A large builder of packaging machines needs a small AC servo motor for its belt and spindle axes. It buys through a yearly price negotiation and has a second supplier, so the motor must sell at a middle price and fit existing machines without changes. The axes start and stop all day, so low inertia and a repeatable position matter more than long running at full power. After a power cut the machine must know its position, turns included, without homing.

Nothing is free behind the motor. Both leads must leave at the top, run forward past the mounting face and end in latching plugs.

The maker builds small electric motors, with its own presses and winding machines. The presses stop at 25 tonnes, and nobody is available to insert coils by hand.

| Subject | Target or limit |
|---|---|
| Volume | 20,000 a year |
| Rating | 0.35 kW at 5000 rpm, 230 V class drive, 325 V bus |
| Torque | 0.84 N m continuous at standstill, 2.2 N m peak |
| Rotor inertia | at most 2.0e-5 kg m² |
| Position | 17 bits a turn, absolute; turns kept on the drive's 3.6 V cell |
| Mounting | 60 mm square flange, pilot 50 h7 by 3, four M5 screws on a 70 mm circle |
| Shaft | 12 h6, ending 30 mm from the mounting face, 4 x 4 key to DIN 6885; outer 19 mm free for a hub |
| Belt pull | 200 N at the key's middle; bearings last 10,000 h at 5000 rpm |
| Room, leads excepted | 85 mm behind the mounting face, 50 mm above the axis |
| Mass | at most 1.2 kg with leads |
| Surroundings | 40 °C air, aluminium plate 200 x 200 x 6; body IP65 |
| Pull on either lead | 50 N |

---

**What the ratings ask**

5000 rpm is 524 rad/s, so 0.35 kW needs 0.67 N m at speed. Standstill, at 0.84 N m, is the harder case for the winding. The belt acts 20.75 mm ahead of the mounting face. With bearing centres 5 and 48 mm behind it, the front bearing carries 200 × 68.75/43 = 320 N and the rear one 120 N.

**Torque within 85 mm**

1. *Twelve tooth coils, ten poles.* A four-pole distributed winding spans 33 mm at mid-slot. Its end turns would rise about 16 mm, against 3.8 mm for a tooth coil on its saddle. That adds some 25 mm to a 76 mm motor and breaks the length limit. Eight poles on twelve teeth also work, but their winding factor is 0.866 against 0.933, which costs 16 % more copper loss for the same torque. Ten poles mean 417 Hz at full speed, so the cores use 0.35 mm M270-35A sheet.

2. *A divided core.* Neighbouring coils stand only 0.6 to 0.8 mm apart, so no winding needle can pass in a one-piece core. Twelve loose teeth could be wound easily, but their joints would add up in the bore, where the running gap is 0.35 mm. I punch the teeth as one star, tied by 0.5 mm bridges at a 32 mm bore. Bobbins are wound separately and slid on from outside, and a yoke closes the ring. The bridges short-circuit some magnet flux; I accept that for a round bore and machine winding.

3. *Winding.* Each coil has 68 turns of 0.45 mm wire, about 0.5 ohm, with four in series per phase. At 2.3 A the loss is 3 × 2.3² × 2.0 = 32 W cold and about 43 W hot. The wire carries 14 A/mm², so epoxy fills the slots and leads the heat to the housing. I estimate 0.37 N m/A, which gives 0.85 N m at 2.3 A.

4. *Light rotor.* NdFeB arcs 2.5 mm thick sit on a 26 mm core. Inertia, in 1e-6 kg m²: core with its shaft 7.3, magnets 6.5, balance rings 1.6, the rest without the bearings about 2.2; together 1.8e-5. At 5000 rpm a 3.2 g magnet pulls outward with 12.5 N. The 0.15 mm glass band then sees about 6 MPa.

**A body that stays round and tight when hot**

5. *Extruded barrel between two cast brackets.* A cast barrel with 1° draft would taper 0.6 mm a side over 33.9 mm, all to be bored away. An extrusion has no draft, and its lands hold the four screw passages. Four M3 x 45 screws clamp the body, with 5.5 mm of thread in the front bracket. The rear bearing's 120 N adds only about 40 N to each screw of the upper or lower pair.

6. *Shrunk yoke, with a pin.* The yoke is 56.06 to 56.14 mm in a 56 H7 bore, 0.03 to 0.14 mm tight. Heating to about 95 °C takes back some 0.045 mm, so the loosest pair could turn. A 2 mm pin keys it: 2.2 N m at 28 mm radius is 79 N, or 25 MPa in shear.

7. *Seals.* Three 1 mm O-rings seal the spigots, squeezed about a fifth. A double-lip seal runs on the shaft.

**Belt pull on a 12 mm shaft**

8. *Steps of 12, 14 and 15 mm.* The front bearing passes the seal's land without scoring it. Bending is 14 MPa at the 12 mm neck and 16 MPa at the journal. The circlip groove governs: 15 MPa at 14.3 mm, or 75 MPa with a notch factor of 5, against a fatigue limit near 250 MPa for C45.

9. *Fixed front, sliding rear.* A 6002 is held by a plate behind its outer ring and a circlip ahead of its inner ring. The rear 6000 slides against a wave washer of up to 80 N, which absorbs length tolerances and heat growth. It runs in a steel sleeve, because an aluminium seat would open when warm and fret. The sleeve stands 4.2 mm out of the bracket, so its wall alone carries the bearing's front half.

**Seventeen bits in the last 21 mm**

10. *Built-in optical encoder.* A housed encoder with its own bearings takes about 30 mm and uses up the length limit. Here a glass disc sits on the motor shaft and the whole encoder takes 20.8 mm. One count at the 13 mm track is 0.6 µm. A disc 0.002 mm off centre errs by about three counts, so the disc is centred on the turning shaft and the remaining error is stored. Shims set the 0.2 mm gap between mask and disc.

**Leads forward, without threading them through the motor**

11. *The power hood is a plug.* Soldering the lead to the winding early would drag it through shrinking and potting. Instead, four contacts in the hood meet four posts in the closed motor. The earth post is 0.6 mm longer and connects first.

12. *The feedback lead leaves a slanted cheek*, so that it passes beside the power hood. Its pairs have slack, which lets the cover come off with the plug still in.

13. *A crimped ring behind each hood wall takes the pull.* At 50 N the rings' flat faces, inside their chamfers, press with 3.5 and 12 MPa.

**Making at 20,000 a year**

- Brackets and encoder cover: die-cast A380, with draft; seats and spigots are turned afterwards.
- Housing: 6063 extrusion, sawn, bored and coated black. Joint faces stay bare for the earth path.
- Laminations: 66 each of star, yoke and rotor, stamped from varnished strip and baked into stacks.
- Retainer, balance rings, earth lug: stamped. The retainer needs most force, about 10 tonnes.
- Shaft: turned, knurled, milled, ground. Sleeve and encoder hub: turned.
- Hoods, bobbins, contact carrier, lead bush: PBT-GF30. Encoder frame: PPS-GF40.
- Power gasket: moulded NBR. Encoder gasket: cut from NBR sheet.
- Two FR4 boards: one joins the coils, one reads the encoder.
- Bought: bearings, magnets, seals, optics, contacts, plugs, screws, wire and resins.

**Assembly and service**

1. Slide wound bobbins on the star. Shrink on the yoke, then the housing. Solder the connection board and pot.
2. Press core and rings on the shaft; glue, wrap, magnetise and balance. Fit retainer, bearings and circlip.
3. Seat the rotor in the front bracket and screw down the retainer. Guide the stator over the magnets in a jig.
4. Press the sleeve into the rear bracket and bore it to size. Add lug and washer, then close the body with the tie screws.
5. Plug in the power lead. Fit the encoder frame and hub, centre the disc, align the frame, add the board.
6. Plug in the feedback lead, fit cover and lip seal, then calibrate.

The leads and encoder can be replaced, the latter with a new calibration. The potted stator cannot be repaired.

**Check against the brief**

| Target | Verdict |
|---|---|
| 0.35 kW, 5000 rpm, 230 V, 325 V bus | To be tested, insulation included; peak torque at full speed should take about 190 V of the 230 V available |
| 0.84 N m continuous | To be tested; 0.85 N m estimated, little reserve; if it falls short, the stack must grow, each 1 mm adding 4 % |
| 2.2 N m peak | To be tested; 6.9 A gives 2.6 N m before saturation, about 2.3 after, which a field calculation must confirm before release |
| Inertia | Met, 1.8e-5 kg m², or 1.9e-5 with the bearings' inner rings; limit 2.0e-5 |
| 17 bits, turns kept | Resolution by design; accuracy and cell operation to be tested |
| Flange, pilot, shaft, key | Met: 60 mm square, four 5.5 mm holes on 70 mm; pilot 50 h7 by 3; shaft 12 h6, 30 mm out; keyway 4 mm wide, 2.5 deep |
| Free shaft | Met, 21.5 mm straight for the 19 asked |
| 10,000 h | Fatigue life met by calculation: equivalent load 0.56 × 320 + 2 × 80 = 339 N; a 5.6 kN bearing lasts 15,000 h; grease life in the hot motor to be tested |
| Room | Met, 76.1 mm of 85 behind and 43 mm of 50 above |
| Mass | Met, about 1.0 kg of 1.2 with leads |
| 40 °C air | To be tested; frame about 95 °C at standstill, slightly warmer at full power |
| IP65 body | To be tested; the plugs are not IP65 |
| Leads forward | Met, from the top to latching plugs over 100 mm ahead of the face; whether plugs and encoder protocol fit the existing machines is open, and the buyer must be asked |
| 50 N pull | Crimp grip to be tested |
| 20,000 a year, no hand insertion, 25 tonnes | Presses met, about 10 tonnes at most; a fixture that slides the bobbins on at this rate is to be tested |
| Middle price | Not costed; quotes and cycle times are needed first |

Weak spots: the encoder's plug bears 105 °C and may reach about 99 °C; unless a heat run confirms that, a 125 °C plug must replace it. The winding has no heat sensor, so the drive must estimate its temperature; the buyer has yet to confirm that its drive can. At the tightest shrink fit the housing wall nears 170 MPa, the least yield of 6063-T6, and sees more beside the pin's hole: the yoke's size band must narrow, or the alloy become 6082-T6. There is no brake; the shaft turns freely without power, so a hanging axis needs its own.

design.py (build123d, millimetres) builds the pieces and their assembly, and ends with product, the parts list, where each made piece names the folder of its shop programs. Its other words: bodies: what moves as one, the first standing still; joins: how the copies of a body hold; joints: a tree, each at 0 in the pose drawn; flexible: thin and springy; cables: drawn only; order: each copy with the way it comes from, and how far; show: about six seconds of the product at work; in_place: wound, tied or threaded where it sits; yearly: how many are made in a year; spec: the ratings, loads, sizes and flows of such a product; drives: what moves each axis; tools: tool points with their payload; tolerances: datums, sizes and fits that matter, by piece. Part 1 of 2:

FILE: design.py
"""AC servo motor, 60 mm flange, 0.35 kW, 230 V, 5000 rpm, with a 17-bit optical absolute encoder."""
from math import cos, radians, sin, sqrt, tan

from build123d import *


# Pieces on the axis are built along z, toward the rear, with y up. A size ending in _AT counts from the mounting face.

# Flange: 60 square, pilot 50 h7, four holes for M5 on PCD 70
SQUARE, FLANGE_T, FLANGE_CORNER = 60, 6, 3.2
PILOT_D, PILOT_H, BOSS_D, BOSS_H = 50, 3, 27.4, 7
PILOT_BAND = [-0.015, 0.01]  # h7, about the size as turned
MOUNT_PCD, MOUNT_HOLE = 70, 5.5
AXIS_H = SQUARE / 2

# Body: a round core with four lands
LAND, LAND_R, TIE_CORNER, RELIEF_R, RELIEF_BLEND = 40, 1.8, 2.8, 29.8, 2
HOUSING_AT, REAR_AT, COVER_AT, END_AT = 11.3, 45.2, 55.3, 76.1
HOUSING_L, REAR_L, COVER_L = REAR_AT - HOUSING_AT, COVER_AT - REAR_AT, END_AT - COVER_AT
HOUSING_BORE, COVER_BORE, BOWL_D = 56, 53, 52
SPIGOT_L, SPIGOT_PLAY = 3, 0.03
CORD, GROOVE_FROM, GROOVE_W, GROOVE_DEEP = 1, 0.6, 1.3, 0.77  # O-ring grooves
STOCK, DRAFT, CORE_DRAFT, LEAD_IN = 0.5, 1, 3, 0.4
GATE_W, GATE_ROOM = 2, 0.6  # a moulding's edge gate, and the room for its stub, which stands 0.5 proud at most

# Screws; a tapped hole is (thread, tap drill, thread depth, drill depth)
TIE_X, TIE_Y, TIE_HOLE, TIE_L, LOCK_WASHER_T = 16, 26.7, 3.4, 45, 0.7
LUG_T, LUG_R, HEAD_ROOM, FOOT_W = 4.9, 3.3, 3.1, 17
EAR_X, EAR_Y, EAR_T, PAN_HOLE = 27, 17.3, 4.1, 2.9
TIE_TAP, PAN_TAP, HOOD_TAP, HUB_TAP = (3, 2.5, 6.5, 7.5), (2.5, 2.05, 5.6, 6.5), (2.5, 2.05, 4.7, 5.5), (3, 2.5, 7, 8.5)
PITCH = {2.5: 0.45, 3: 0.5}
TIES = [(sx * TIE_X, sy * TIE_Y) for sy in (1, -1) for sx in (-1, 1)]
EARS = [(sx * EAR_X, sy * EAR_Y) for sy in (1, -1) for sx in (-1, 1)]

# Shielded bearings (bore, inner ring, outer ring's bore, outside, width) and lip seal
FRONT_BEARING, FRONT_BEARING_AT = (15, 20.4, 21, 32, 9), 0.5
REAR_BEARING, REAR_BEARING_AT = (10, 15.1, 15.7, 26, 8), 44
SEAL_LAND, SEAL_D, SEAL_W = 14, 24, 5
RETAINER_AT, RETAINER_NIP = FRONT_BEARING_AT + FRONT_BEARING[4], 0.2  # a ring 0.12 under its width still springs the plate, with 180 N
HUB_FACE_AT = RETAINER_AT - RETAINER_NIP
CLIP_T, CLIP_W, CLIP_EYE, CLIP_GROOVE, CLIP_PLAY, CLIP_ROOM, CLIP_ROOM_AT = 1, 2.2, 3.6, 14.3, 0.05, 25, -1  # DIN 471, 15 x 1
CLIP_FLANKS = (FRONT_BEARING_AT - CLIP_T - CLIP_PLAY, FRONT_BEARING_AT + CLIP_PLAY)
RETAINER_D, RETAINER_BORE, RETAINER_T, RETAINER_R, RETAINER_ANGLES = 49, 27, 1.21, 20.5, (0, 90, 180, 270)
WAVE_D, WAVE_BORE, WAVE_T, WAVE_FITTED, WAVE_FREE = 25.5, 19, 0.35, 1, 1.7  # 80 N, and 55 with both bearings at their narrowest
SLEEVE_D, SLEEVE_TIGHT, SLEEVE_PLAY = 28, 0.06, 0.01  # the steel sleeve in which the rear bearing slides; it stays tight in the warm bracket
FRONT_HUB_D, FRONT_FLOOR, REAR_HUB_D, REAR_HUB_FACE, RIB_W = 39, 2, 33.5, 3, 5.5
REAR_FLOOR = REAR_BEARING_AT + REAR_BEARING[4] + WAVE_FITTED - REAR_AT
SLEEVE_L = REAR_BEARING[4] + WAVE_FITTED
EARTH_ANGLE, EARTH_R, RIB_TOP, STATOR_ROOM, LUG_SHEET = 52, 20.5, 5.7, 1.2, 0.61
EARTH_PEG, EARTH_PEG_ANGLE, EARTH_PEG_R, KEY_PEG, KEY_PEG_ANGLE = 1.8, 66, 20.3, 2, 240  # they clock the earth lug and the encoder frame
KEY_HOLE, KEY_HOLE_DEEP = KEY_PEG + 0.4, 2
REAR_RIBS = (0, EARTH_ANGLE, 61, 71, 109, 180, KEY_PEG_ANGLE, 300)  # under the frame's screws, the earth and the hood's screws

# Shaft end: 12 h6 with a keyway for a DIN 6885 key 4 x 4
SHAFT_D, SHAFT_OUT, NECK_R, NECK_AT = 12, 30, 2, -8.5
KEY_W, KEY_DEEP, KEY_L = 4, 2.5, 18.5
JOURNAL_AT, COLLAR_D, CORE_SEAT, SHOULDER_D, STUB_D, STUB_AT, SHAFT_END = -2.1, 18, 16, 13, 6, 56.5, 61
CORE_TIGHT, JOURNAL_TIGHT, STUB_PLAY, CENTRE_D = 0.04, 0.004, 0.01, 3  # the core's seat has a straight knurl

# Stator: twelve wound bobbins on a star of teeth, in a yoke
SHEET, SHEETS, STACK_AT, TEETH = 0.35, 66, 17, 12
STACK = SHEET * SHEETS  # gauged to within half a sheet; all else counts from its front face
STATOR_BORE, BRIDGE, TOOTH_W, SLOT_FROM, SLOT_TO, TONGUE, PUNCH_R = 32, 0.5, 4.2, 17, 25, 0.7, 0.3
YOKE_TIGHT, TONGUE_TIGHT, TONGUE_PLAY = 0.08, 0.02, 0.06
YOKE_BAND = [-0.02, 0.06]  # the blank grows as its die wears
STOP_H, STOP_W, STOP_RAMP = 0.6, 1, 1.4  # the shoulder in the housing on which the yoke stops
PIN_D, PIN_L, PIN_TIGHT, PIN_AT, PIN_FOOT = 2, 3, 0.02, 38.5, 26.9  # guides the yoke's notch, and keys it when the warm housing eases its grip
WINDOW_W, WINDOW_L, SADDLE_H, SADDLE_R, BOBBIN_DRAFT = TOOTH_W + 0.1, STACK + 0.3, 0.8, 0.6, 0.5
BOBBIN_AT, CHEEK_T, CHEEK_H, CHEEK_IN, CHEEK_OUT = STACK_AT + WINDOW_L / 2, 0.9, 3.9, 8.4, 12.2
FILM, FILM_LAP = 0.2, 2
COIL_FROM, COIL_TO, COIL_END = SLOT_FROM + FILM, SLOT_TO - CHEEK_T - FILM, 2.8
WIRE_D, TURNS, STALL_AMPS, PEAK_AMPS = 0.45, 68, 2.3, 6.9  # grade 2, 0.513 at most: layers of 13, 12, 13, 12, 10, 6 and 2
TERMINAL_D, TERMINAL_L, TERMINAL_DEEP, TERMINAL_R, TERMINAL_PITCH, TERMINAL_HOLE = 0.6, 5.5, 2.1, 16, 4.2, 0.9
BLOCK_FROM, BLOCK_W, BLOCK_AT, BLOCK_H = 15, 6.6, 40.9, 2.9  # the bobbin's terminal block
TERMINAL_AT, TERMINALS = BLOCK_AT + BLOCK_H - TERMINAL_DEEP, [(TERMINAL_R, side * TERMINAL_PITCH / 2) for side in (-1, 1)]
LINK_D, LINK_BORE, LINK_FLAT, LINK_T, LINK_GAP, RESIN_SKIN = 47, 30, 22.5, 1, 1.2, 0.6
LINK_AT = STACK_AT + WINDOW_L + SADDLE_H + FILM + COIL_END + LINK_GAP

# Power connector: Molex Micro-Fit 3.0 contacts, 600 V, on posts of 0.64 square; heights count from the axis
PITCH_UVW, BLADE, BLADE_FOOT, PHASE_TIP, EARTH_TIP, PHASE_HOLE = 3, 0.64, 19.5, 24.4, 25, 1
CONTACT_X = [(k - 1.5) * PITCH_UVW for k in range(4)]  # U, V, W and earth
PHASE_PADS = [(x, BLADE_FOOT) for x in CONTACT_X[:3]]
CONTACT, CONTACT_L, CONTACT_FROM, CORE_WIRE = 1.6, 12, 21.2, 1.3
CARRIER_SLOT, CARRIER_SLOT_R, CARRIER_SLOT_FLOOR, CARRIER_LIP, CARRIER_NOSE = (12.8, 4.2), 1.8, 17.6, 1.3, 0.8
POST_RESIN, SHROUD_L, SHROUD_T, SHROUD_PLAY = 0.7, 2, 1, 0.2  # the resin boss, from the posts' middles, and the carrier's shroud round it
FUNNEL_D, CARRIER_KEY = 1.7, (1.2, 5)

# Rotor: ten surface magnets, 1.8e-5 kg m2, running gap 0.35
POLES, CORE_D, CORE_RIB_W, CORE_RIB_H, CORE_HOLE, CORE_HOLE_R = 10, 26, 1.2, 0.7, 2.4, 10.4
MAGNET_T, WRAP_T, GLUE = 2.5, 0.15, 0.03
RING_D, RING_T = 28.8, 1.52
RING_AT = STACK_AT - RING_T

# Encoder
RECESS_D, FRAME_T, FRAME_WALL, FRAME_WALL_H, FRAME_SCREW_R = 48, 2, 1.6, 8, 17.7
FRAME_D = RECESS_D - 0.25
FRAME_FLAT = FRAME_D / 2 - GATE_ROOM
POST_R, POST_D, POST_HOLE, POST_DEEP, POST_ANGLES = 21, 5.2, 1.75, 6, (45, 135, 225, 315)
DOWEL_D, DOWEL_PLAY, DOWEL_ANGLES = 1.5, 0.05, (200, 340)  # they set the board, and so its sensor, over the mask
HUB_D, HUB_FLANGE, HUB_FLANGE_T, HUB_L, HUB_SEAT, HUB_WEB = 10, 15, 1.5, 9, 4.5, 1.7
CENTRING = 0.15  # how far the disc can be pushed each way, to centre its tracks before its glue is cured
DISC_D, GLASS, DISC_AT, TRACK_R, MASK, MASK_GAP = 30, 1, 64.5, 13, 6, 0.2
SHIM_D, SHIM_T = 12, 0.5  # DIN 988; chosen from 0.1 to 0.9 to set the mask's gap
MASK_AT, HUB_AT = DISC_AT - MASK_GAP - GLASS, STUB_AT + SHIM_T
LAMP_D, LAMP_AT, LAMP_LEAD_R, LAMP_PITCH, LAMP_HOLE = 4.7, 58.8, 18.8, 2.54, 0.8
BOARD_D, BOARD_T, BOARD_AT, BOARD_HOLE, SOCKET_Y = 48, 1.6, 67, 2.4, 14
PAIR_D, PAIR_PITCH, LOOP_R, LOOP_AT = 1.2, 1.7, 5.4, 71.6  # the slack that lets the cover come off with the plug in

# Encoder cover
CUP_D, CUP_R, CUP_END_T, PAD_W, BLEND = 58.2, 1.4, 2.8, 25.6, 1.5

# Hoods: built on their underside, from the middle between their screws
HOOD_W, HOOD_WALL, HOOD_DRAFT, HOOD_EDGE, HOOD_SCREW_Y, HOOD_PAD, POCKET_W = 24, 2.2, 2, 0.9, 9, 4, 5.8
GASKET_T, GASKET_FITTED, GASKET_PLAY, SKIRT = 1.5, 1.2, 0.1, 0.9  # 50 Shore A, squeezed 20 % when the skirt seats
POWER_GASKET_T, POWER_GASKET_W = 1.6, 1.2  # moulded, squeezed 25 %, wholly on the rear bracket's milled land
HOOD_BOSS, SEAT_FROM, HOLLOW_NECK, GASKET_NECK, RECESS_NECK = 8, -3.2, 6.2, 7.45, 8.3
POWER_AT, POWER_H, POWER_CABLE, POWER_CABLE_Z = 48.6, 13, 7, 6.3
POWER_PLAN = [(-15.3, HOOD_W / 2), (3.8, HOOD_W / 2), (7, 8.8)]
POWER_SLOPE = (3.4, 5.6)  # how far the top stands back from the rear, and the height where that begins
POWER_FOOT, OVERHANG_GAP = (REAR_AT - POWER_AT + 0.15, COVER_AT - POWER_AT - 0.15), 0.3  # it stands on the rear bracket, clear of housing and cover
FLARE_D, FLARE_TIP, FLARE_L = 11.4, 8.7, 2.7  # the tip keeps a wall that the melt can fill
FEEDBACK_AT, FEEDBACK_H, FEEDBACK_CABLE, FEEDBACK_CABLE_Z = 71.3, 10.2, 6.5, 5.5
FEEDBACK_PLAN = [(-11.8, 6), (-3.4, HOOD_W / 2), (3.4, HOOD_W / 2), (4.8, 10)]
FEEDBACK_SLOPE = (2.6, 5.9)
NOZZLE_D, NOZZLE_L = 8.2, 1.8
LEAD_SLOT, POWER_SLOT_AT, FEEDBACK_SLOT_AT = (8.6, 4.2), 50.6, 69.9
BUSH_WALL, BUSH_L, BUSH_LIP, BUSH_PLAY = 0.95, 6, 1.6, 0.1
POWER_CRIMP, FEEDBACK_CRIMP, CRIMP_L, CRIMP_BITE, CRIMP_BED = 8.6, 7.3, 2.5, 0.4, 0.25  # as crimped, biting into the jacket
CARRIER_X, BUSH_X, CARRIER_TOP = POWER_SLOT_AT - POWER_AT, FEEDBACK_SLOT_AT - FEEDBACK_AT, CONTACT_FROM + CONTACT_L - SQUARE / 2
CARRIER_RIM, BUSH_RIM = CARRIER_SLOT[1] / 2 + CARRIER_LIP - BUSH_PLAY, LEAD_SLOT[1] / 2 + BUSH_LIP  # their shoulders' long sides, which bear the gates
JACKET_IN = HOOD_WALL + 5.2  # behind a hood's face
POWER_POLES, FEEDBACK_POLES, PLUG_RIM = (4, 1, 6.35), (3, 3, 4.14), 1.4  # (columns, rows, pitch)
LABEL, LABEL_T, LABEL_AT = (27.5, 20.3), 0.1, 27.9


def polar(r, angle):
    return r * cos(radians(angle)), r * sin(radians(angle))


def lean(length, angle):
    return length * tan(radians(angle))


def spigot(bore, z, way):
    """Half section of a spigot with its O-ring groove, from the root at z to the tip."""
    r = (bore - SPIGOT_PLAY) / 2
    steps = [(r, 0), (r, GROOVE_FROM), (r - GROOVE_DEEP, GROOVE_FROM), (r - GROOVE_DEEP, GROOVE_FROM + GROOVE_W),
             (r, GROOVE_FROM + GROOVE_W), (r, SPIGOT_L - LEAD_IN), (r - LEAD_IN, SPIGOT_L)]
    return [(radius, z + way * along) for radius, along in steps]


# Turned half sections, (radius, z); each bore runs from its mouth inward
PILOT_R, REAR_WAY = (PILOT_D - 0.01) / 2, REAR_BEARING[0] + 1
PILOT = [(PILOT_R - LEAD_IN, -PILOT_H), (PILOT_R, LEAD_IN - PILOT_H), (PILOT_R, 0)]
SEAL_SEAT = [(SEAL_D / 2 + LEAD_IN, -BOSS_H), (SEAL_D / 2, LEAD_IN - BOSS_H), (SEAL_D / 2, SEAL_W - BOSS_H), (SEAL_D / 2 - 1, SEAL_W - BOSS_H)]
FRONT_SEAT = [(BOWL_D / 2, HOUSING_AT + SPIGOT_L), (BOWL_D / 2, HUB_FACE_AT), (FRONT_BEARING[3] / 2 + LEAD_IN, HUB_FACE_AT),
              (FRONT_BEARING[3] / 2, HUB_FACE_AT - LEAD_IN), (FRONT_BEARING[3] / 2, FRONT_BEARING_AT), (CLIP_ROOM / 2, FRONT_BEARING_AT),
              (CLIP_ROOM / 2, CLIP_ROOM_AT), (SEAL_D / 2 - 1, CLIP_ROOM_AT), SEAL_SEAT[-1]]
REAR_SEAT = [(SLEEVE_D / 2 + LEAD_IN, REAR_HUB_FACE), (SLEEVE_D / 2, REAR_HUB_FACE + LEAD_IN), (SLEEVE_D / 2, REAR_FLOOR), (REAR_WAY / 2, REAR_FLOOR), (REAR_WAY / 2, REAR_L)]
SLIDING_R, SLEEVE_R = (REAR_BEARING[3] + SLEEVE_PLAY) / 2, (SLEEVE_D + SLEEVE_TIGHT) / 2
SLEEVE_INSIDE = [(SLIDING_R + LEAD_IN, 0), (SLIDING_R, LEAD_IN), (SLIDING_R, SLEEVE_L)]
SLEEVE_OUTSIDE = [(SLEEVE_R - 0.1, 0), (SLEEVE_R, 0.1), (SLEEVE_R, SLEEVE_L - 0.8), (SLEEVE_R - 0.3, SLEEVE_L)]
FRAME_SEAT = [(RECESS_D / 2 + LEAD_IN, REAR_L + SPIGOT_L), (RECESS_D / 2, REAR_L + SPIGOT_L - LEAD_IN), (RECESS_D / 2, REAR_L), REAR_SEAT[-1]]
COVER_SEAT = [(COVER_BORE / 2 + LEAD_IN, 0), (COVER_BORE / 2, 0.6), (COVER_BORE / 2, SPIGOT_L + 0.5), (COVER_BORE / 2 - 1, SPIGOT_L + 1.5)]
STOP_Z, STOP_R = STACK_AT - HOUSING_AT, HOUSING_BORE / 2 - STOP_H
STATOR_SEAT = [(HOUSING_BORE / 2 + LEAD_IN, HOUSING_L), (HOUSING_BORE / 2, HOUSING_L - 0.6), (HOUSING_BORE / 2, STOP_Z), (STOP_R, STOP_Z), (STOP_R, STOP_Z - STOP_W),
               (HOUSING_BORE / 2, STOP_Z - STOP_W - STOP_RAMP), (HOUSING_BORE / 2, 0.6), (HOUSING_BORE / 2 + LEAD_IN, 0)]
NECK_END = NECK_AT + sqrt(NECK_R ** 2 - (NECK_R - (SEAL_LAND - SHAFT_D) / 2) ** 2)
FRONT_JOURNAL, REAR_JOURNAL = FRONT_BEARING[0] + JOURNAL_TIGHT, REAR_BEARING[0] + JOURNAL_TIGHT
CORE_SEAT_END = STACK_AT + STACK + RING_T + 1
# The shaft's steps, (diameter, from, to), from each end toward the collar
FRONT_STEPS = [(SHAFT_D, -SHAFT_OUT, NECK_AT), (SEAL_LAND, NECK_END, JOURNAL_AT), (FRONT_JOURNAL, JOURNAL_AT, RETAINER_AT), (COLLAR_D, RETAINER_AT, RING_AT)]
REAR_STEPS = [(STUB_D - STUB_PLAY, SHAFT_END, STUB_AT), (REAR_JOURNAL, STUB_AT, REAR_BEARING_AT), (SHOULDER_D, REAR_BEARING_AT, CORE_SEAT_END),
              (CORE_SEAT + CORE_TIGHT, CORE_SEAT_END, RING_AT)]

# Where the leads leave the hoods: the power lead at the front, the feedback lead at the far cheek
POWER_EXIT = Plane((POWER_PLAN[0][0] + lean(POWER_CABLE_Z, HOOD_DRAFT), 0, POWER_CABLE_Z), x_dir=(0, 0, 1), z_dir=(-1, 0, 0))
CHEEK = Vector(FEEDBACK_PLAN[1]) - Vector(FEEDBACK_PLAN[0])
FEEDBACK_EXIT = Plane(Vector(*FEEDBACK_PLAN[0], FEEDBACK_CABLE_Z) + CHEEK * 0.36, x_dir=(0, 0, 1), z_dir=(-CHEEK.Y, CHEEK.X, 0))


def half_section(points, to_r=None):
    """A sketch to revolve about z; to_r closes an open contour at that radius."""
    ends = [] if to_r is None else [(to_r, points[-1][1]), (to_r, points[0][1])]
    with BuildSketch(Plane.XZ) as section:
        Polygon(*points, *ends, align=None)
    return section.sketch


def tapped_hole(d, drill, deep, drilled):
    """A blind tapped hole, down from z = 0."""
    with BuildPart() as hole:
        revolve(half_section([(0, 0), (d / 2, 0), (d / 2, -deep), (drill / 2, -deep), (drill / 2, -drilled), (0, -drilled - 0.3 * drill)]), Axis.Z)
    return hole.part


def body_outline(z=0, across=SQUARE, tie_corner=TIE_CORNER, top_stock=0):
    with BuildSketch(Plane.XY.offset(z)) as outline:
        Circle(RELIEF_R)
        RectangleRounded(across, LAND, LAND_R)
        with Locations((0, top_stock / 2)):
            RectangleRounded(LAND, across + top_stock, tie_corner)
        fillet(outline.vertices().filter_by(lambda v: abs(Vector(v).length - RELIEF_R) < 0.01), RELIEF_BLEND)
    return outline.sketch


def tapered(outline, amount, angle):
    """An outline drawn up along z with draft."""
    with BuildPart() as prism:
        extrude(outline, amount, dir=(0, 0, 1))
        draft(prism.faces().filter_by(Axis.Z, reverse=True), Plane.XY.offset(outline.center().Z), angle)
    return prism.part


def pockets(z, inner_d, outer_d, rib_angles, rib_w):
    """The sectors between a hub, a rim and radial ribs."""
    with BuildSketch(Plane.XY.offset(z)) as sectors:
        Circle(outer_d / 2)
        Circle(inner_d / 2, mode=Mode.SUBTRACT)
        for angle in rib_angles:
            Rectangle(outer_d, rib_w, rotation=angle, align=(Align.MIN, Align.CENTER), mode=Mode.SUBTRACT)
        fillet(sectors.vertices(), 1.8)
    return sectors.sketch


def ring(outside, bore, thick, edge=0):
    with BuildPart() as part:
        with BuildSketch():
            Circle(outside / 2)
            Circle(bore / 2, mode=Mode.SUBTRACT)
        extrude(amount=thick)
        if edge:
            chamfer(part.edges().filter_by(GeomType.CIRCLE), edge)
    return part.part


def level(edges, z):
    return edges.filter_by(lambda e: all(abs((e @ t).Z - z) < 0.001 for t in (0, 0.5, 1)))


def round_roots(edges):
    return edges.filter_by(lambda e: e.is_closed and e.is_interior)


# ---------------------------------------------------------------- brackets, housing and cover

def front_casting():
    """The front bracket as it leaves the die."""
    tip, hub_face, bore_r = HOUSING_AT + SPIGOT_L, HUB_FACE_AT + STOCK, FRONT_BEARING[3] / 2 - 0.3
    with BuildPart() as casting:
        with Locations((0, 0, -STOCK)):
            Box(SQUARE + 6, SQUARE + 6, FLANGE_T + STOCK, align=(Align.CENTER, Align.CENTER, Align.MIN))
        add(tapered(body_outline(-STOCK, SQUARE + 0.1), HOUSING_AT + 2 * STOCK, DRAFT))
        fillet(level(casting.edges(), FLANGE_T).filter_by(lambda e: e.length < SQUARE), 0.8)
        with BuildSketch(Plane.XY.offset(-STOCK)) as flange:
            Rectangle(SQUARE, SQUARE)
            chamfer(flange.vertices(), FLANGE_CORNER)
        extrude(amount=tip, taper=DRAFT, mode=Mode.INTERSECT)
        # pilot, seal boss and spigot
        revolve(half_section([(BOSS_D / 2 - 0.15, -BOSS_H), (BOSS_D / 2, -PILOT_H), (PILOT_D / 2 + STOCK - 0.1, -PILOT_H), (PILOT_D / 2 + STOCK, -STOCK)], 0), Axis.Z)
        fillet(level(casting.edges(), -BOSS_H), 0.5)
        revolve(half_section([(HOUSING_BORE / 2 + STOCK, HOUSING_AT), (HOUSING_BORE / 2 + STOCK - 0.1, tip)], 0), Axis.Z)
        # cored seal seat, bearing seat and bowl
        revolve(half_section([(SEAL_D / 2 - 0.3, -BOSS_H), (SEAL_D / 2 - 0.7, SEAL_W - BOSS_H - STOCK), (SEAL_D / 2 - 1.4, SEAL_W - BOSS_H - STOCK),
                              (SEAL_D / 2 - 1.5, -STOCK), (CLIP_ROOM / 2 - 0.5, -STOCK), (CLIP_ROOM / 2 - 0.4, FRONT_BEARING_AT + STOCK),
                              (bore_r - 0.5, FRONT_BEARING_AT + STOCK), (bore_r, hub_face),
                              (BOWL_D / 2 - 0.9, hub_face), (BOWL_D / 2 - 0.6, tip)], 0), Axis.Z, mode=Mode.SUBTRACT)
        fillet(round_roots(casting.edges()), 0.5)
        # pockets between the four ribs, and cores in the side lands' corners
        extrude(pockets(tip, FRONT_HUB_D - 0.4, BOWL_D - 0.6, RETAINER_ANGLES, RIB_W - 1), tip - FRONT_FLOOR, dir=(0, 0, -1), taper=2 * DRAFT, mode=Mode.SUBTRACT)
        fillet(level(casting.edges(), FRONT_FLOOR), 0.8)
        with Locations(*[(y, x, FRONT_FLOOR + 1) for x, y in TIES]):
            Cone(1.4, 1.8, HOUSING_AT, align=(Align.CENTER, Align.CENTER, Align.MIN), mode=Mode.SUBTRACT)
    return casting.part


def make_front_bracket():
    tie_hole, retainer_hole = tapped_hole(*TIE_TAP), tapped_hole(*PAN_TAP)
    with BuildPart() as bracket:
        add(front_casting())
        revolve(half_section(PILOT, SQUARE), Axis.Z, mode=Mode.SUBTRACT)
        revolve(half_section(spigot(HOUSING_BORE, HOUSING_AT, 1), SQUARE), Axis.Z, mode=Mode.SUBTRACT)
        revolve(half_section(FRONT_SEAT + SEAL_SEAT[-2::-1], 0), Axis.Z, mode=Mode.SUBTRACT)
        with PolarLocations(MOUNT_PCD / 2, 4, 45):
            Hole(MOUNT_HOLE / 2)
        with Locations(*[(x, y, HOUSING_AT) for x, y in TIES]):
            add(tie_hole, mode=Mode.SUBTRACT)
        with Locations(*[(*polar(RETAINER_R, a), HUB_FACE_AT) for a in RETAINER_ANGLES]):
            add(retainer_hole, mode=Mode.SUBTRACT)
    return bracket.part


def make_stator_housing():
    with BuildPart() as housing:
        extrude(body_outline(), HOUSING_L)
        revolve(half_section(STATOR_SEAT, 0), Axis.Z, mode=Mode.SUBTRACT)
        with Locations(*TIES):
            Hole(TIE_HOLE / 2)
        with Locations(top_face(PIN_AT - HOUSING_AT)):  # under the power hood
            Hole((PIN_D - PIN_TIGHT) / 2, PIN_L)
    return housing.part


def bowl_outline(z, d):
    """A round room with a rib under each hood screw"""
    with BuildSketch(Plane.XY.offset(z)) as bowl:
        Circle(d / 2)
        with Locations((-HOOD_SCREW_Y, 26.6), (HOOD_SCREW_Y, 26.6)):
            Circle(3.2, mode=Mode.SUBTRACT)
        fillet(bowl.vertices().filter_by(lambda v: v.Y > 1), 2)
    return bowl.sketch


def rear_casting():
    """The rear bracket as it leaves the die."""
    back, tip, bore_r = REAR_L + STOCK, REAR_L + SPIGOT_L, SLEEVE_D / 2 - 0.3
    with BuildPart() as casting:
        add(tapered(body_outline(-STOCK, tie_corner=LUG_R, top_stock=STOCK), REAR_L + 2 * STOCK, DRAFT))
        # recesses for the tie screws' heads; the lower ones run on along the round wall
        with BuildSketch(Plane.XY.offset(LUG_T), mode=Mode.PRIVATE) as recesses:
            x, y, out = TIE_X - HEAD_ROOM, TIE_Y - HEAD_ROOM, SQUARE
            Polygon((x, y), (out, y), (out, out), (x, out), align=None)
            Polygon((TIE_X - 1.2, -y), (FOOT_W / 2, -TIE_Y), (FOOT_W / 2, -out), (out, -out), (out, -y), align=None)
            fillet(recesses.vertices(), HEAD_ROOM)
            mirror(about=Plane.YZ)
        for recess in recesses.sketch.faces():
            add(tapered(recess, REAR_L, -2 * DRAFT), mode=Mode.SUBTRACT)
        # hollow for the leads, with the bearing's hub and its ribs
        add(tapered(bowl_outline(-STOCK, BOWL_D), RIB_TOP + STOCK, CORE_DRAFT), mode=Mode.SUBTRACT)
        revolve(half_section([(BOWL_D / 2, -STOCK), (BOWL_D / 2 - lean(STATOR_ROOM + STOCK, CORE_DRAFT), STATOR_ROOM)], 0), Axis.Z, mode=Mode.SUBTRACT)
        with BuildSketch(Plane.XY.offset(RIB_TOP)):
            Circle(REAR_HUB_D / 2)
        extrude(amount=REAR_HUB_FACE - RIB_TOP, taper=CORE_DRAFT)
        fillet(level(casting.edges(), RIB_TOP), 0.6)
        extrude(pockets(RIB_TOP, REAR_HUB_D + 1.4, BOWL_D - 2, REAR_RIBS, RIB_W + 1.5), REAR_FLOOR - RIB_TOP, dir=(0, 0, 1), taper=2 * CORE_DRAFT, mode=Mode.SUBTRACT)
        fillet(level(casting.edges(), REAR_FLOOR), 0.8)
        # spigots and the cored bearing seat
        revolve(half_section([(BOWL_D / 2, -STOCK), (BOWL_D / 2 + 0.2, -SPIGOT_L), (HOUSING_BORE / 2 + STOCK - 0.1, -SPIGOT_L), (HOUSING_BORE / 2 + STOCK, -STOCK)]), Axis.Z)
        revolve(half_section([(RECESS_D / 2 - STOCK - 0.1, back), (RECESS_D / 2 - 0.3, tip), (COVER_BORE / 2 + STOCK - 0.1, tip), (COVER_BORE / 2 + STOCK, back)]), Axis.Z)
        revolve(half_section([(bore_r, REAR_HUB_FACE), (bore_r - 0.3, REAR_FLOOR - STOCK), (REAR_WAY / 2 - 0.3, REAR_FLOOR - STOCK), (REAR_WAY / 2 - 0.6, back)], 0), Axis.Z, mode=Mode.SUBTRACT)
        fillet(round_roots(casting.edges()), 0.5)
        with Locations((*polar(EARTH_PEG_R, EARTH_PEG_ANGLE), RIB_TOP)):
            Cone(EARTH_PEG / 2 - 0.1, EARTH_PEG / 2, 1.2, align=(Align.CENTER, Align.CENTER, Align.MAX))
    return casting.part


def top_face(z):
    """The top land, on which the hoods stand."""
    return Plane((0, SQUARE / 2, z), x_dir=(1, 0, 0), z_dir=(0, 1, 0))


def hood_seat(screws_z, slot_z, slot, deep):
    """What the mill takes off for a hood: the land's stock, the slot for the leads and two tapped holes."""
    hole = tapped_hole(*HOOD_TAP)
    with BuildPart() as cut:
        with BuildSketch(top_face(screws_z)):
            Rectangle(SQUARE, SQUARE)
        extrude(amount=2)
        extrude(top_face(slot_z) * Rot(0, 0, 90) * slot, -deep)
        with Locations(top_face(screws_z)):
            with GridLocations(2 * HOOD_SCREW_Y, 0, 2, 1):
                add(hole)
    return cut.part


def make_rear_bracket():
    cover_hole = tapped_hole(*PAN_TAP)
    with BuildPart() as bracket:
        add(rear_casting())
        revolve(half_section(spigot(HOUSING_BORE, 0, -1), SQUARE), Axis.Z, mode=Mode.SUBTRACT)
        revolve(half_section(spigot(COVER_BORE, REAR_L, 1), SQUARE), Axis.Z, mode=Mode.SUBTRACT)
        revolve(half_section(REAR_SEAT + FRAME_SEAT[-2::-1], 0), Axis.Z, mode=Mode.SUBTRACT)
        add(hood_seat(POWER_AT - REAR_AT, POWER_SLOT_AT - REAR_AT, carrier_outline(), SQUARE / 2 - CARRIER_SLOT_FLOOR), mode=Mode.SUBTRACT)
        with Locations(*TIES):
            Hole(TIE_HOLE / 2)
        with Locations(*[(x, y, REAR_L) for x, y in EARS]):
            add(cover_hole, mode=Mode.SUBTRACT)
        # M2.5 for the encoder frame and M3 for the earth, tapped through the ribs
        with PolarLocations(FRAME_SCREW_R, 2):
            Hole(2.5 / 2)
        with Locations(polar(EARTH_R, EARTH_ANGLE)):
            Hole(3 / 2)
        with Locations((*polar(FRAME_SCREW_R, KEY_PEG_ANGLE), REAR_L)):
            add(tapped_hole(KEY_HOLE, KEY_HOLE, 1, KEY_HOLE_DEEP), mode=Mode.SUBTRACT)
    return bracket.part


def make_bearing_sleeve():
    """Steel, so that the bearing's play stays small in the warm bracket and its ring frets no aluminium."""
    with BuildPart() as sleeve:  # pressing closes its bore, which is therefore finished in the bracket
        revolve(half_section(SLEEVE_INSIDE + SLEEVE_OUTSIDE[::-1]), Axis.Z)
    return sleeve.part


def cover_casting():
    """The encoder cover as it leaves the die."""
    narrower = 2 * lean(REAR_L, DRAFT)
    cup_r = CUP_D / 2 - lean(EAR_T + BLEND + STOCK, DRAFT) - 0.05
    with BuildSketch(Plane.XZ) as ear_section:
        Polygon((0, -STOCK), (SQUARE, -STOCK), (SQUARE, EAR_T), (cup_r, EAR_T), (cup_r, EAR_T + BLEND), (0, EAR_T + BLEND), align=None)
        fillet(ear_section.vertices().sort_by_distance((cup_r, EAR_T))[0], 1)
    with BuildPart() as ears:
        with BuildSketch(Plane.XY.offset(-STOCK)) as outline:
            Circle(cup_r - 0.1)
            RectangleRounded(SQUARE - narrower, LAND - narrower, LAND_R)
            fillet(outline.vertices().filter_by(lambda v: Vector(v).length < cup_r), RELIEF_BLEND)
        add(tapered(outline.sketch, 2 * EAR_T, DRAFT))
        revolve(ear_section.sketch, Axis.Z, mode=Mode.INTERSECT)
    with BuildPart() as casting:
        with BuildSketch(Plane.XY.offset(-STOCK)) as cup:
            Circle(CUP_D / 2)
            RectangleRounded(PAD_W, SQUARE / 2 + 6, 4, align=(Align.CENTER, Align.MIN))
            fillet(cup.vertices().filter_by(lambda v: 1 < v.Y < CUP_D / 2), BLEND)
        add(tapered(cup.sketch, COVER_L + STOCK, DRAFT))
        fillet(level(casting.edges(), COVER_L), CUP_R)
        split(bisect_by=Plane((0, SQUARE / 2 + STOCK, COVER_L / 2), z_dir=(0, 1, lean(1, DRAFT))), keep=Keep.BOTTOM)
        add(ears.part)
        add(tapered(bowl_outline(-STOCK, COVER_BORE - 0.6), COVER_L - CUP_END_T + STOCK, 2 * DRAFT), mode=Mode.SUBTRACT)
        fillet(level(casting.edges(), COVER_L - CUP_END_T).filter_by(lambda e: Vector((e @ 0.5).X, (e @ 0.5).Y).length < COVER_BORE / 2), 1)
    return casting.part


def make_encoder_cover():
    with BuildPart() as cover:
        add(cover_casting())
        split(bisect_by=Plane.XY)
        revolve(half_section(COVER_SEAT, 0), Axis.Z, mode=Mode.SUBTRACT)
        add(hood_seat(FEEDBACK_AT - COVER_AT, FEEDBACK_SLOT_AT - COVER_AT, slot_outline(), BUSH_L), mode=Mode.SUBTRACT)
        with Locations(*EARS):
            Hole(PAN_HOLE / 2)
    return cover.part


# ---------------------------------------------------------------- hoods

def hood_plan(plan, inset=0):
    with BuildSketch() as outline:
        Polygon(*[(x, -y) for x, y in plan], *plan[::-1], align=None)
        if inset:
            offset(amount=-inset, kind=Kind.INTERSECTION)
    return outline.sketch


def hood_form(plan, high, slope, inset=0):
    """A hood's outside with its sloping back or, inset by the wall, its hollow."""
    back, knee = slope
    facing = Vector(high - knee, 0, back).normalized()
    with BuildPart() as form:
        extrude(hood_plan(plan, inset), high - inset, taper=HOOD_DRAFT)
        split(bisect_by=Plane(Vector(plan[-1][0] - back, 0, high) - facing * inset, z_dir=facing), keep=Keep.BOTTOM)
        fillet(form.edges().filter_by(lambda e: e.center().Z > 0.1), 0.4 if inset else HOOD_EDGE)
    return form.part


def screw_pockets(z, wide):
    """A notch round each hood screw, open to the side."""
    with BuildSketch(Plane.XY.offset(z)) as notches:
        with GridLocations(0, 2 * (HOOD_SCREW_Y + 3), 1, 2):
            SlotCenterToCenter(6, wide, rotation=90)
    return notches.sketch


def screw_seats(x, neck, z=0):
    """The two rear corners of a hood, behind x and outside the neck."""
    with BuildSketch(Plane.XY.offset(z)) as corners:
        with Locations((x, 0)):
            with GridLocations(0, 2 * neck + HOOD_W, 1, 2):
                RectangleRounded(HOOD_W, HOOD_W, 1.2, align=(Align.MIN, Align.CENTER))
    return corners.sketch


def slot_outline(x=0, wider=0):
    with BuildSketch() as slot:
        with Locations((x, 0)):
            SlotOverall(*(size + 2 * wider for size in LEAD_SLOT), rotation=90)
    return slot.sketch


def carrier_outline(x=0, wider=0, z=0):
    with BuildSketch(Plane.XY.offset(z)) as slot:
        with Locations((x, 0)):
            RectangleRounded(*(size + 2 * wider for size in CARRIER_SLOT), CARRIER_SLOT_R + wider, rotation=90)
    return slot.sketch


def carrier_shoulder(x=0):
    """Its tab lets the carrier into the hood one way round."""
    with BuildSketch(Plane.XY.offset(GASKET_FITTED)) as shoulder:
        add(carrier_outline(x, CARRIER_LIP - BUSH_PLAY))
        with Locations((x - CARRIER_RIM, 0)):
            RectangleRounded(2 * CARRIER_KEY[0], CARRIER_KEY[1], 0.5)
    return shoulder.sketch


def gasket_outline(plan, play, neck):
    with BuildSketch() as outline:
        add(hood_plan(plan, SKIRT + play + 0.5))
        add(screw_seats(SEAT_FROM - play - 0.5, neck - 0.5), mode=Mode.SUBTRACT)
        offset(amount=0.5)
    return outline.sketch


def hood_hollow(plan, high, slope):
    with BuildPart() as hollow:
        add(hood_form(plan, high, slope, HOOD_WALL))
        for bosses in (screw_pockets(high, HOOD_BOSS + 2 * lean(high, DRAFT)), screw_seats(0, HOLLOW_NECK - lean(high, DRAFT), high)):
            extrude(bosses, high + 1, dir=(0, 0, -1), taper=DRAFT, mode=Mode.SUBTRACT)
    return hollow.part


def hood(plan, high, slope, exit_plane, mouth, cable, seat, gate_x):
    with BuildPart() as shell:
        add(hood_form(plan, high, slope))
        revolve(exit_plane * mouth, Axis(exit_plane.origin, exit_plane.z_dir))
        add(hood_hollow(plan, high, slope), mode=Mode.SUBTRACT)
        # the gasket's recess and the seat of the shoulder that squeezes it; skirt and screw pads stand on the metal
        extrude(gasket_outline(plan, 0, RECESS_NECK), GASKET_FITTED, dir=(0, 0, 1), mode=Mode.SUBTRACT)
        extrude(seat, GASKET_FITTED + BUSH_WALL, mode=Mode.SUBTRACT)
        # a notch in the rear wall clears the stub of that shoulder's gate
        with BuildSketch():  # the drop of resin that runs into it is left out
            with Locations((gate_x + GATE_ROOM, 0)):
                RectangleRounded(HOOD_WALL, GATE_W + 2 * GATE_ROOM, 0.3, align=(Align.MAX, Align.CENTER))
        extrude(amount=GASKET_FITTED + BUSH_WALL + GATE_ROOM, mode=Mode.SUBTRACT)
        extrude(screw_pockets(high + 1, POCKET_W + 0.3), high + 1 - HOOD_PAD, dir=(0, 0, -1), taper=DRAFT, mode=Mode.SUBTRACT)
        with Locations((0, -HOOD_SCREW_Y), (0, HOOD_SCREW_Y)):
            Cone(PAN_HOLE / 2 + 0.05, PAN_HOLE / 2, HOOD_PAD, align=(Align.CENTER, Align.CENTER, Align.MIN), mode=Mode.SUBTRACT)
        with BuildSketch(exit_plane.offset(-HOOD_WALL - 0.4)):
            Circle(cable / 2)
        extrude(amount=6, mode=Mode.SUBTRACT)
    return shell.part


def make_power_hood():
    with BuildSketch(Plane.XZ) as flare:
        with BuildLine():
            Polyline((FLARE_TIP / 2, FLARE_L), (0, FLARE_L), (0, -0.3), (FLARE_D / 2, -0.3))
            TangentArc((FLARE_TIP / 2, FLARE_L), (FLARE_D / 2, -0.3), tangent=(0.05, -1))
        make_face()
    with BuildSketch() as seat:
        add(carrier_outline(CARRIER_X, CARRIER_LIP))
        RectangleRounded(PAN_HOLE + 1.5, 2 * RECESS_NECK, 0.5)
    with BuildPart() as shell:
        add(hood(POWER_PLAN, POWER_H, POWER_SLOPE, POWER_EXIT, flare.sketch, POWER_CABLE, seat.sketch, CARRIER_X + CARRIER_RIM))
        extrude(carrier_outline(CARRIER_X), CARRIER_TOP, mode=Mode.SUBTRACT)
        for x, side in zip(POWER_FOOT, (Align.MAX, Align.MIN)):
            with Locations((x, 0, 0)):
                Box(HOOD_W, HOOD_W, OVERHANG_GAP, align=(side, Align.CENTER, Align.MIN), mode=Mode.SUBTRACT)
    return shell.part


def feedback_cradle():
    """Room in the encoder hood for the jacket's end and its crimp ring, open below."""
    r, long = FEEDBACK_CRIMP / 2 + 0.1, JACKET_IN - HOOD_WALL + 0.5
    middle = FEEDBACK_EXIT.offset(-HOOD_WALL - 0.1 - long / 2).origin
    with BuildPart() as cradle:
        with BuildSketch(Plane((middle.X, middle.Y, FEEDBACK_CABLE_Z + r), x_dir=FEEDBACK_EXIT.z_dir)) as plan:
            Rectangle(long - 0.1, 2 * r - 0.04)
        add(tapered(plan.sketch, -FEEDBACK_CABLE_Z - r, DRAFT * 0.6), mode=Mode.REPLACE)
        fillet(level(cradle.edges(), FEEDBACK_CABLE_Z + r).sort_by(SortBy.LENGTH)[:2], r - 0.1)
    return cradle.part


def make_encoder_hood():
    nozzle = half_section([(NOZZLE_D / 2, -1), (NOZZLE_D / 2 - 0.1, NOZZLE_L)], 0)
    seat = slot_outline(BUSH_X, BUSH_LIP + 2 * BUSH_PLAY)
    with BuildPart() as shell:
        add(hood(FEEDBACK_PLAN, FEEDBACK_H, FEEDBACK_SLOPE, FEEDBACK_EXIT, nozzle, FEEDBACK_CABLE, seat, BUSH_X + BUSH_RIM))
        add(feedback_cradle(), mode=Mode.SUBTRACT)
    return shell.part


def lead_end(exit_plane, cable, crimp):
    """The jacket's end with its crimp ring, as the resin finds them."""
    with BuildPart() as end:
        for d, start, long in ((cable, 0, JACKET_IN), (crimp, HOOD_WALL + CRIMP_BED, CRIMP_L)):
            with BuildSketch(exit_plane.offset(-start)):
                Circle(d / 2)
            extrude(amount=-long)
    return end.part


def make_power_sealant():
    """Fills the hood, and makes one tight plug of jacket, crimp ring, cores and carrier."""
    with BuildPart() as sealant:
        add(hood_hollow(POWER_PLAN, POWER_H, POWER_SLOPE))
        split(bisect_by=Plane.XY.offset(GASKET_T))
        add(lead_end(POWER_EXIT, POWER_CABLE, POWER_CRIMP), mode=Mode.SUBTRACT)
        extrude(carrier_shoulder(CARRIER_X), BUSH_WALL, mode=Mode.SUBTRACT)
        extrude(carrier_outline(CARRIER_X, -BUSH_PLAY), CARRIER_TOP, mode=Mode.SUBTRACT)
    return sealant.part


def make_encoder_sealant():
    """Fills the hood, and makes one tight plug of jacket, crimp ring, pairs and bush."""
    with BuildPart() as sealant:
        add(hood_hollow(FEEDBACK_PLAN, FEEDBACK_H, FEEDBACK_SLOPE))
        add(feedback_cradle())
        split(bisect_by=Plane.XY.offset(GASKET_T))
        add(lead_end(FEEDBACK_EXIT, FEEDBACK_CABLE, FEEDBACK_CRIMP), mode=Mode.SUBTRACT)
        extrude(slot_outline(BUSH_X, BUSH_LIP), GASKET_FITTED + BUSH_WALL, mode=Mode.SUBTRACT)
    return sealant.part


def carrier_stem(tip):
    with BuildPart() as stem:
        add(tapered(carrier_outline(0, -BUSH_PLAY, GASKET_FITTED), tip - GASKET_FITTED, -DRAFT / 2))
        chamfer(level(stem.edges(), tip), 0.3)
    return stem.part


def make_contact_carrier():
    """The power hood's plug: its stem enters the rear bracket's slot, funnels lead the posts into the contacts, and its shoulder squeezes the gasket."""
    floor = CONTACT_FROM - SQUARE / 2
    tip, room = floor - CARRIER_NOSE, POST_RESIN + SHROUD_PLAY
    with BuildPart() as carrier:
        # a shroud, open to the front, stands between the live posts and the bracket and earth lug
        add(carrier_stem(tip - SHROUD_L))
        with BuildSketch(Plane.XY.offset(floor)) as rooms:
            with Locations((room, CONTACT_X[1])):
                RectangleRounded(CARRIER_SLOT[1], 2 * (PITCH_UVW + room), 0.3, align=(Align.MAX, Align.CENTER))
            with Locations((0, CONTACT_X[2] + room + SHROUD_T)):
                Rectangle(*CARRIER_SLOT, align=(Align.CENTER, Align.MIN))
        for face in rooms.sketch.faces():
            add(tapered(face, -CARRIER_NOSE - SHROUD_L, DRAFT / 2), mode=Mode.SUBTRACT)
        add(carrier_stem(tip))
        extrude(carrier_shoulder(), BUSH_WALL)
        extrude(carrier_outline(0, -BUSH_PLAY, GASKET_FITTED), CARRIER_TOP - GASKET_FITTED)
        for y in CONTACT_X:
            with BuildSketch(Plane((0, y, floor))) as cavity:
                RectangleRounded(CONTACT + 0.04, CONTACT + 0.04, 0.4)
            add(tapered(cavity.sketch, CONTACT_L, -DRAFT / 2), mode=Mode.SUBTRACT)
            with Locations((0, y, tip)):
                Cone(FUNNEL_D / 2, 0.5, CARRIER_NOSE, align=(Align.CENTER, Align.CENTER, Align.MIN), mode=Mode.SUBTRACT)
    return carrier.part


def make_lead_bush():
    """Lines a slot, so that the wires touch no metal; held down by the hood, its shoulder squeezes the gasket all round the slot."""
    with BuildPart() as bush:
        extrude(slot_outline(0, BUSH_LIP), BUSH_WALL)
        add(tapered(slot_outline(0, -BUSH_PLAY), -BUSH_L, -DRAFT / 2))
        add(tapered(Pos(0, 0, -BUSH_L) * slot_outline(0, -BUSH_PLAY - BUSH_WALL), BUSH_L + BUSH_WALL, -DRAFT / 2), mode=Mode.SUBTRACT)
        fillet(bush.faces().sort_by(Axis.Z)[-1].inner_wires()[0].edges(), 0.5)
    return bush.part


def make_power_gasket():
    with BuildPart() as gasket:
        with BuildSketch():
            add(carrier_outline(0, POWER_GASKET_W - BUSH_PLAY))
            add(carrier_outline(0, -BUSH_PLAY), mode=Mode.SUBTRACT)
        extrude(amount=POWER_GASKET_T)
        fillet(gasket.edges().filter_by(Axis.Z, reverse=True), 0.3)
    return gasket.part

def make_encoder_gasket():
    with BuildPart() as gasket:
        with BuildSketch():
            add(gasket_outline(FEEDBACK_PLAN, GASKET_PLAY, GASKET_NECK))
            add(slot_outline(BUSH_X), mode=Mode.SUBTRACT)
        extrude(amount=GASKET_T)
    return gasket.part


# ---------------------------------------------------------------- rotor

def stepped(steps):
    """The half section of shaft steps, each with its lead-in."""
    points = []
    for d, start, end in steps:
        way = 1 if end > start else -1
        points += [(d / 2 - LEAD_IN, start), (d / 2, start + way * LEAD_IN), (d / 2, end)]
    return points


def make_shaft():
    with BuildPart() as shaft:
        with BuildSketch(Plane.XZ):
            with BuildLine():
                centre_hole = [(0, lean(CENTRE_D / 2, 60) - SHAFT_OUT), (CENTRE_D / 2, -SHAFT_OUT)]
                Polyline((SEAL_LAND / 2, NECK_END), (SEAL_LAND / 2, JOURNAL_AT), *stepped(FRONT_STEPS[2:])[1:], *stepped(REAR_STEPS)[::-1],
                         (0, SHAFT_END), *centre_hole, *stepped(FRONT_STEPS[:1]))
                TangentArc((SHAFT_D / 2, NECK_AT), (SEAL_LAND / 2, NECK_END), tangent=(0, 1))
            make_face()
        revolve(axis=Axis.Z)
        revolve(half_section([(CLIP_GROOVE / 2, z) for z in CLIP_FLANKS], COLLAR_D), Axis.Z, mode=Mode.SUBTRACT)
        with BuildSketch(Plane((0, SHAFT_D / 2 - KEY_DEEP, -SHAFT_OUT), x_dir=(0, 0, 1), z_dir=(0, 1, 0))):
            SlotOverall(2 * KEY_L, KEY_W)
        extrude(amount=KEY_W, mode=Mode.SUBTRACT)
        with Locations((0, 0, SHAFT_END)):
            add(tapped_hole(*HUB_TAP), mode=Mode.SUBTRACT)
    return shaft.part


def make_rotor_lamination():
    with BuildPart() as sheet:
        with BuildSketch() as outline:
            Circle(CORE_D / 2)
            with PolarLocations(CORE_D / 2, POLES):
                Rectangle(2 * CORE_RIB_H, CORE_RIB_W)
            fillet(outline.vertices(), 0.25)
            Circle(CORE_SEAT / 2, mode=Mode.SUBTRACT)
            with PolarLocations(CORE_HOLE_R, POLES, 180 / POLES):
                Circle(CORE_HOLE / 2, mode=Mode.SUBTRACT)
        extrude(amount=SHEET)
    return sheet.part


def make_magnet():
    with BuildPart() as magnet:
        with BuildSketch() as arc:
            Circle(CORE_D / 2 + MAGNET_T)
            Circle(CORE_D / 2 + GLUE, mode=Mode.SUBTRACT)
            Polygon((0, 0), (CORE_D, 0), polar(CORE_D, 360 / POLES), align=None, mode=Mode.INTERSECT)
            with PolarLocations(CORE_D / 2, POLES):
                Rectangle(3 * MAGNET_T, CORE_RIB_W + 2 * GLUE, mode=Mode.SUBTRACT)
            chamfer(arc.vertices(), 0.25)
        extrude(amount=STACK)
    return magnet.part


def make_magnet_wrap():
    return ring(CORE_D + 2 * (MAGNET_T + WRAP_T), CORE_D + 2 * MAGNET_T, STACK)


def make_balance_ring():
    return ring(RING_D, CORE_SEAT, RING_T)


def make_bearing_retainer():
    with BuildPart() as plate:
        add(ring(RETAINER_D, RETAINER_BORE, RETAINER_T))
        with Locations(*[polar(RETAINER_R, a) for a in RETAINER_ANGLES]):
            Hole(PAN_HOLE / 2)
    return plate.part


def make_circlip():
    eyes = [polar((CLIP_GROOVE + CLIP_EYE) / 2 - 0.1, a) for a in (-18, 18)]
    with BuildPart() as clip:
        with BuildSketch():
            with Locations((-0.5, 0)):
                Circle(CLIP_GROOVE / 2 + CLIP_W - 0.5)
            Polygon((0, 0), *[(2 * x, 2 * y) for x, y in eyes], align=None, mode=Mode.SUBTRACT)
            with Locations(*eyes):
                Circle(CLIP_EYE / 2)
                Circle(1.7 / 2, mode=Mode.SUBTRACT)
            Circle(CLIP_GROOVE / 2, mode=Mode.SUBTRACT)
        extrude(amount=CLIP_T)
    return clip.part


def make_inner_ring(bore, shoulder, _, outside, width):
    with BuildPart() as inner:
        add(ring(shoulder, bore, width, 0.3))
        with Locations((0, 0, width / 2)):  # raceway
            Torus((bore + outside) / 4, width / 4 + 0.01, mode=Mode.SUBTRACT)
    return inner.part


def make_outer_ring(bore, _, shield, outside, width):
    with BuildPart() as outer:
        add(ring(outside, shield, width, 0.3))
        with Locations((0, 0, width / 2)):  # the row of balls
            Torus((bore + outside) / 4, width / 4)
    return outer.part


def make_wave_washer():
    """Three waves, at their free height about z = 0."""
    swing = (WAVE_FREE - WAVE_T) / 2
    rims = [Edge.make_spline([(*polar(d / 2, a), swing * cos(radians(3 * a)) - WAVE_T / 2) for a in range(0, 360, 15)], periodic=True) for d in (WAVE_BORE, WAVE_D)]
    with BuildPart() as washer:
        add(Solid.extrude(Face.make_surface_from_curves(*rims), (0, 0, WAVE_T)))
    return washer.part


def make_shaft_seal():
    """The open side and the sprung lip face outward, against water and gear oil; grease lies between it and the dust lip at the back."""
    lip, case = SEAL_LAND / 2 - 0.1, SEAL_D / 2 + 0.1  # without its steel insert and garter spring
    with BuildPart() as seal:
        revolve(half_section([(case - 1.4, 0), (case - 0.2, 0), (case, 0.3), (case, SEAL_W - 0.6), (case - 0.4, SEAL_W), (lip + 0.5, SEAL_W),
                              (lip, SEAL_W - 0.5), (lip, SEAL_W - 0.8), (lip + 0.9, SEAL_W - 1.2), (lip + 0.7, SEAL_W - 1.6),
                              (lip, 1.8), (lip, 1.5), (lip + 0.7, 0.9), (lip + 1.7, 0.9), (lip + 1.7, SEAL_W - 1.4), (case - 1.4, SEAL_W - 1.4)]), Axis.Z)
    return seal.part


def make_o_ring(bore):
    with BuildPart() as o_ring:
        Torus((bore - GROOVE_DEEP) / 2, CORD / 2)
    return o_ring.part


# ---------------------------------------------------------------- stator

def star_outline():
    with BuildSketch() as star:
        pitch = 360 / TEETH
        corners = [(SLOT_FROM, -TOOTH_W / 2), (SLOT_TO + TONGUE, -TOOTH_W / 2), (SLOT_TO + TONGUE, TOOTH_W / 2), (SLOT_FROM, TOOTH_W / 2),
                   polar(STATOR_BORE / 2 + BRIDGE, pitch / 2)]
        Polygon(*[Vector(c).rotate(Axis.Z, k * pitch) for k in range(TEETH) for c in corners], align=None)
        fillet(star.vertices(), PUNCH_R)
    return star.sketch


def yoke_opening():
    with BuildSketch() as opening:
        RegularPolygon(SLOT_TO, TEETH, major_radius=False, rotation=180 / TEETH)
        with PolarLocations(SLOT_TO, TEETH):
            Rectangle(2 * (TONGUE - TONGUE_TIGHT), TOOTH_W + TONGUE_PLAY)
        fillet(opening.vertices(), PUNCH_R)
    return opening.sketch


def make_tooth_lamination():
    with BuildPart() as sheet:
        extrude(star_outline(), SHEET)
        Hole(STATOR_BORE / 2)
    return sheet.part


def make_yoke_lamination():
    with BuildPart() as sheet:
        with BuildSketch():
            Circle((HOUSING_BORE + YOKE_TIGHT) / 2)
            add(yoke_opening(), mode=Mode.SUBTRACT)
            with Locations((0, PIN_FOOT - 0.1)):
                RectangleRounded(PIN_D + 0.1, PIN_L, PUNCH_R, align=(Align.CENTER, Align.MIN), mode=Mode.SUBTRACT)
        extrude(amount=SHEET)
    return sheet.part


def make_stator_pin():
    with BuildPart() as pin:
        Cylinder(PIN_D / 2, PIN_L, align=(Align.CENTER, Align.CENTER, Align.MIN))
        chamfer(pin.edges().filter_by(GeomType.CIRCLE), 0.2)
    return pin.part


def bobbin_wall(x, z, wide, lean_by):
    """A wall of the bobbin between two x and two z, drafted both ways from the tooth's middle."""
    with BuildPart() as wall:
        with BuildSketch(Plane.XZ):
            Polygon((x[0], z[0]), (x[1], z[0]), (x[1], z[1]), (x[0], z[1]), align=None)
        extrude(amount=wide / 2, both=True, taper=lean_by)
    return wall.part


def round_tooth(x, long, wider):
    """The winding's bed, or what lies so much further out, along the tooth from x."""
    with BuildPart() as bed:
        with BuildSketch(Plane.YZ.offset(x)):
            RectangleRounded(WINDOW_W + 2 * wider, WINDOW_L + 2 * (SADDLE_H + wider), SADDLE_R + wider)
        extrude(amount=long)
    return bed.part


def make_tooth_insulator(lean_by=BOBBIN_DRAFT):
    """A bobbin for the tooth that lies along x, about its window's middle: an outer cheek, and at each end a saddle and an inner cheek.
    A moulded flank would fill a fifth of the slot, so the liner closes the flanks."""
    half, end, block = WINDOW_L / 2, WINDOW_L / 2 + CHEEK_H, BLOCK_AT - BOBBIN_AT
    inner = (SLOT_FROM - CHEEK_T, SLOT_FROM)
    with BuildPart() as bobbin:
        add(round_tooth(SLOT_FROM - 0.3, SLOT_TO - SLOT_FROM, 0))
        add(bobbin_wall((SLOT_TO - CHEEK_T, SLOT_TO), (-end, end), CHEEK_OUT, lean_by))
        add(bobbin_wall(inner, (-end, -half), CHEEK_IN, lean_by))
        add(bobbin_wall(inner, (half, block + BLOCK_H), CHEEK_IN, lean_by))
        # terminal block, with a stand-off for the board between its two pins
        add(bobbin_wall((BLOCK_FROM, SLOT_FROM), (block, block + BLOCK_H), BLOCK_W, lean_by))
        add(bobbin_wall((BLOCK_FROM + 0.3, SLOT_FROM - 0.3), (block + 1, LINK_AT - BOBBIN_AT), 1.4, lean_by))
        with Locations(*[(x, y, block + BLOCK_H) for x, y in TERMINALS]):
            Hole(TERMINAL_D / 2, TERMINAL_DEEP)  # only the pin's barbs bite
        # a nose leads the yoke's groove on to the tongue, and a ledge stops the yoke level with the star
        with BuildSketch(Plane((SLOT_TO - 0.1, 0, half))):
            Rectangle(2 * TONGUE, TOOTH_W - 0.2)
        extrude(amount=2.2, taper=12)
        add(bobbin_wall((SLOT_TO - 0.5, SLOT_TO + TONGUE), (-half - CHEEK_T, -half), CHEEK_IN, lean_by))
        Box(3 * SLOT_TO, WINDOW_W, WINDOW_L, mode=Mode.SUBTRACT)
    return bobbin.part


def make_terminal_pin():
    with BuildPart() as pin:  # without the barbs on its foot
        Cylinder(TERMINAL_D / 2, TERMINAL_L, align=(Align.CENTER, Align.CENTER, Align.MIN))
        chamfer(pin.edges().sort_by(Axis.Z)[-1], 0.2)
    return pin.part


def liner_outside():
    with BuildPart() as outside:
        add(round_tooth(SLOT_FROM, COIL_TO - SLOT_FROM + FILM, FILM))
        for x, wide in ((SLOT_FROM, CHEEK_IN), (COIL_TO, CHEEK_OUT)):
            with BuildSketch(Plane.YZ.offset(x)):
                RectangleRounded(wide, WINDOW_L + 2 * FILM_LAP, 1)
            extrude(amount=FILM)
    return outside.part


def make_slot_liner():
    """One band right round flanks and saddles, so that no seam lies at the tooth's corners; its feathered edges stand up the cheeks."""
    with BuildPart() as liner:  # its ends overlap on a saddle
        add(liner_outside())
        add(round_tooth(0, SLOT_TO, 0), mode=Mode.SUBTRACT)
    return liner.part


def coil_outside():
    """A tooth coil's outside, with each wire end wrapped round its pin."""
    long, wraps = WINDOW_L + 2 * (SADDLE_H + FILM + COIL_END), BLOCK_AT + BLOCK_H - BOBBIN_AT
    with BuildPart() as outside:
        with BuildSketch():
            Polygon((COIL_FROM, -CHEEK_IN / 2), (COIL_TO, -CHEEK_OUT / 2), (COIL_TO, CHEEK_OUT / 2), (COIL_FROM, CHEEK_IN / 2), align=None)
        extrude(amount=long / 2, both=True)
        fillet(outside.edges().filter_by(lambda e: abs((e % 0.5).X) > 0.5), 3.2)
        with Locations(*[(x, y, wraps) for x, y in TERMINALS]):
            Cylinder(TERMINAL_D / 2 + WIRE_D, 1, align=(Align.CENTER, Align.CENTER, Align.MIN))
        with BuildSketch(Plane.YZ.offset(TERMINAL_R)):
            with Locations(*[(y, wraps + 0.25) for _, y in TERMINALS]):
                Rectangle(WIRE_D, WIRE_D)
        extrude(amount=2.5)
    return outside.part


def make_coil():
    with BuildPart() as coil:
        add(coil_outside())
        add(round_tooth(0, SLOT_TO, FILM), mode=Mode.SUBTRACT)
        with Locations(*TERMINALS):
            Hole(TERMINAL_D / 2 + 0.015)
    return coil.part
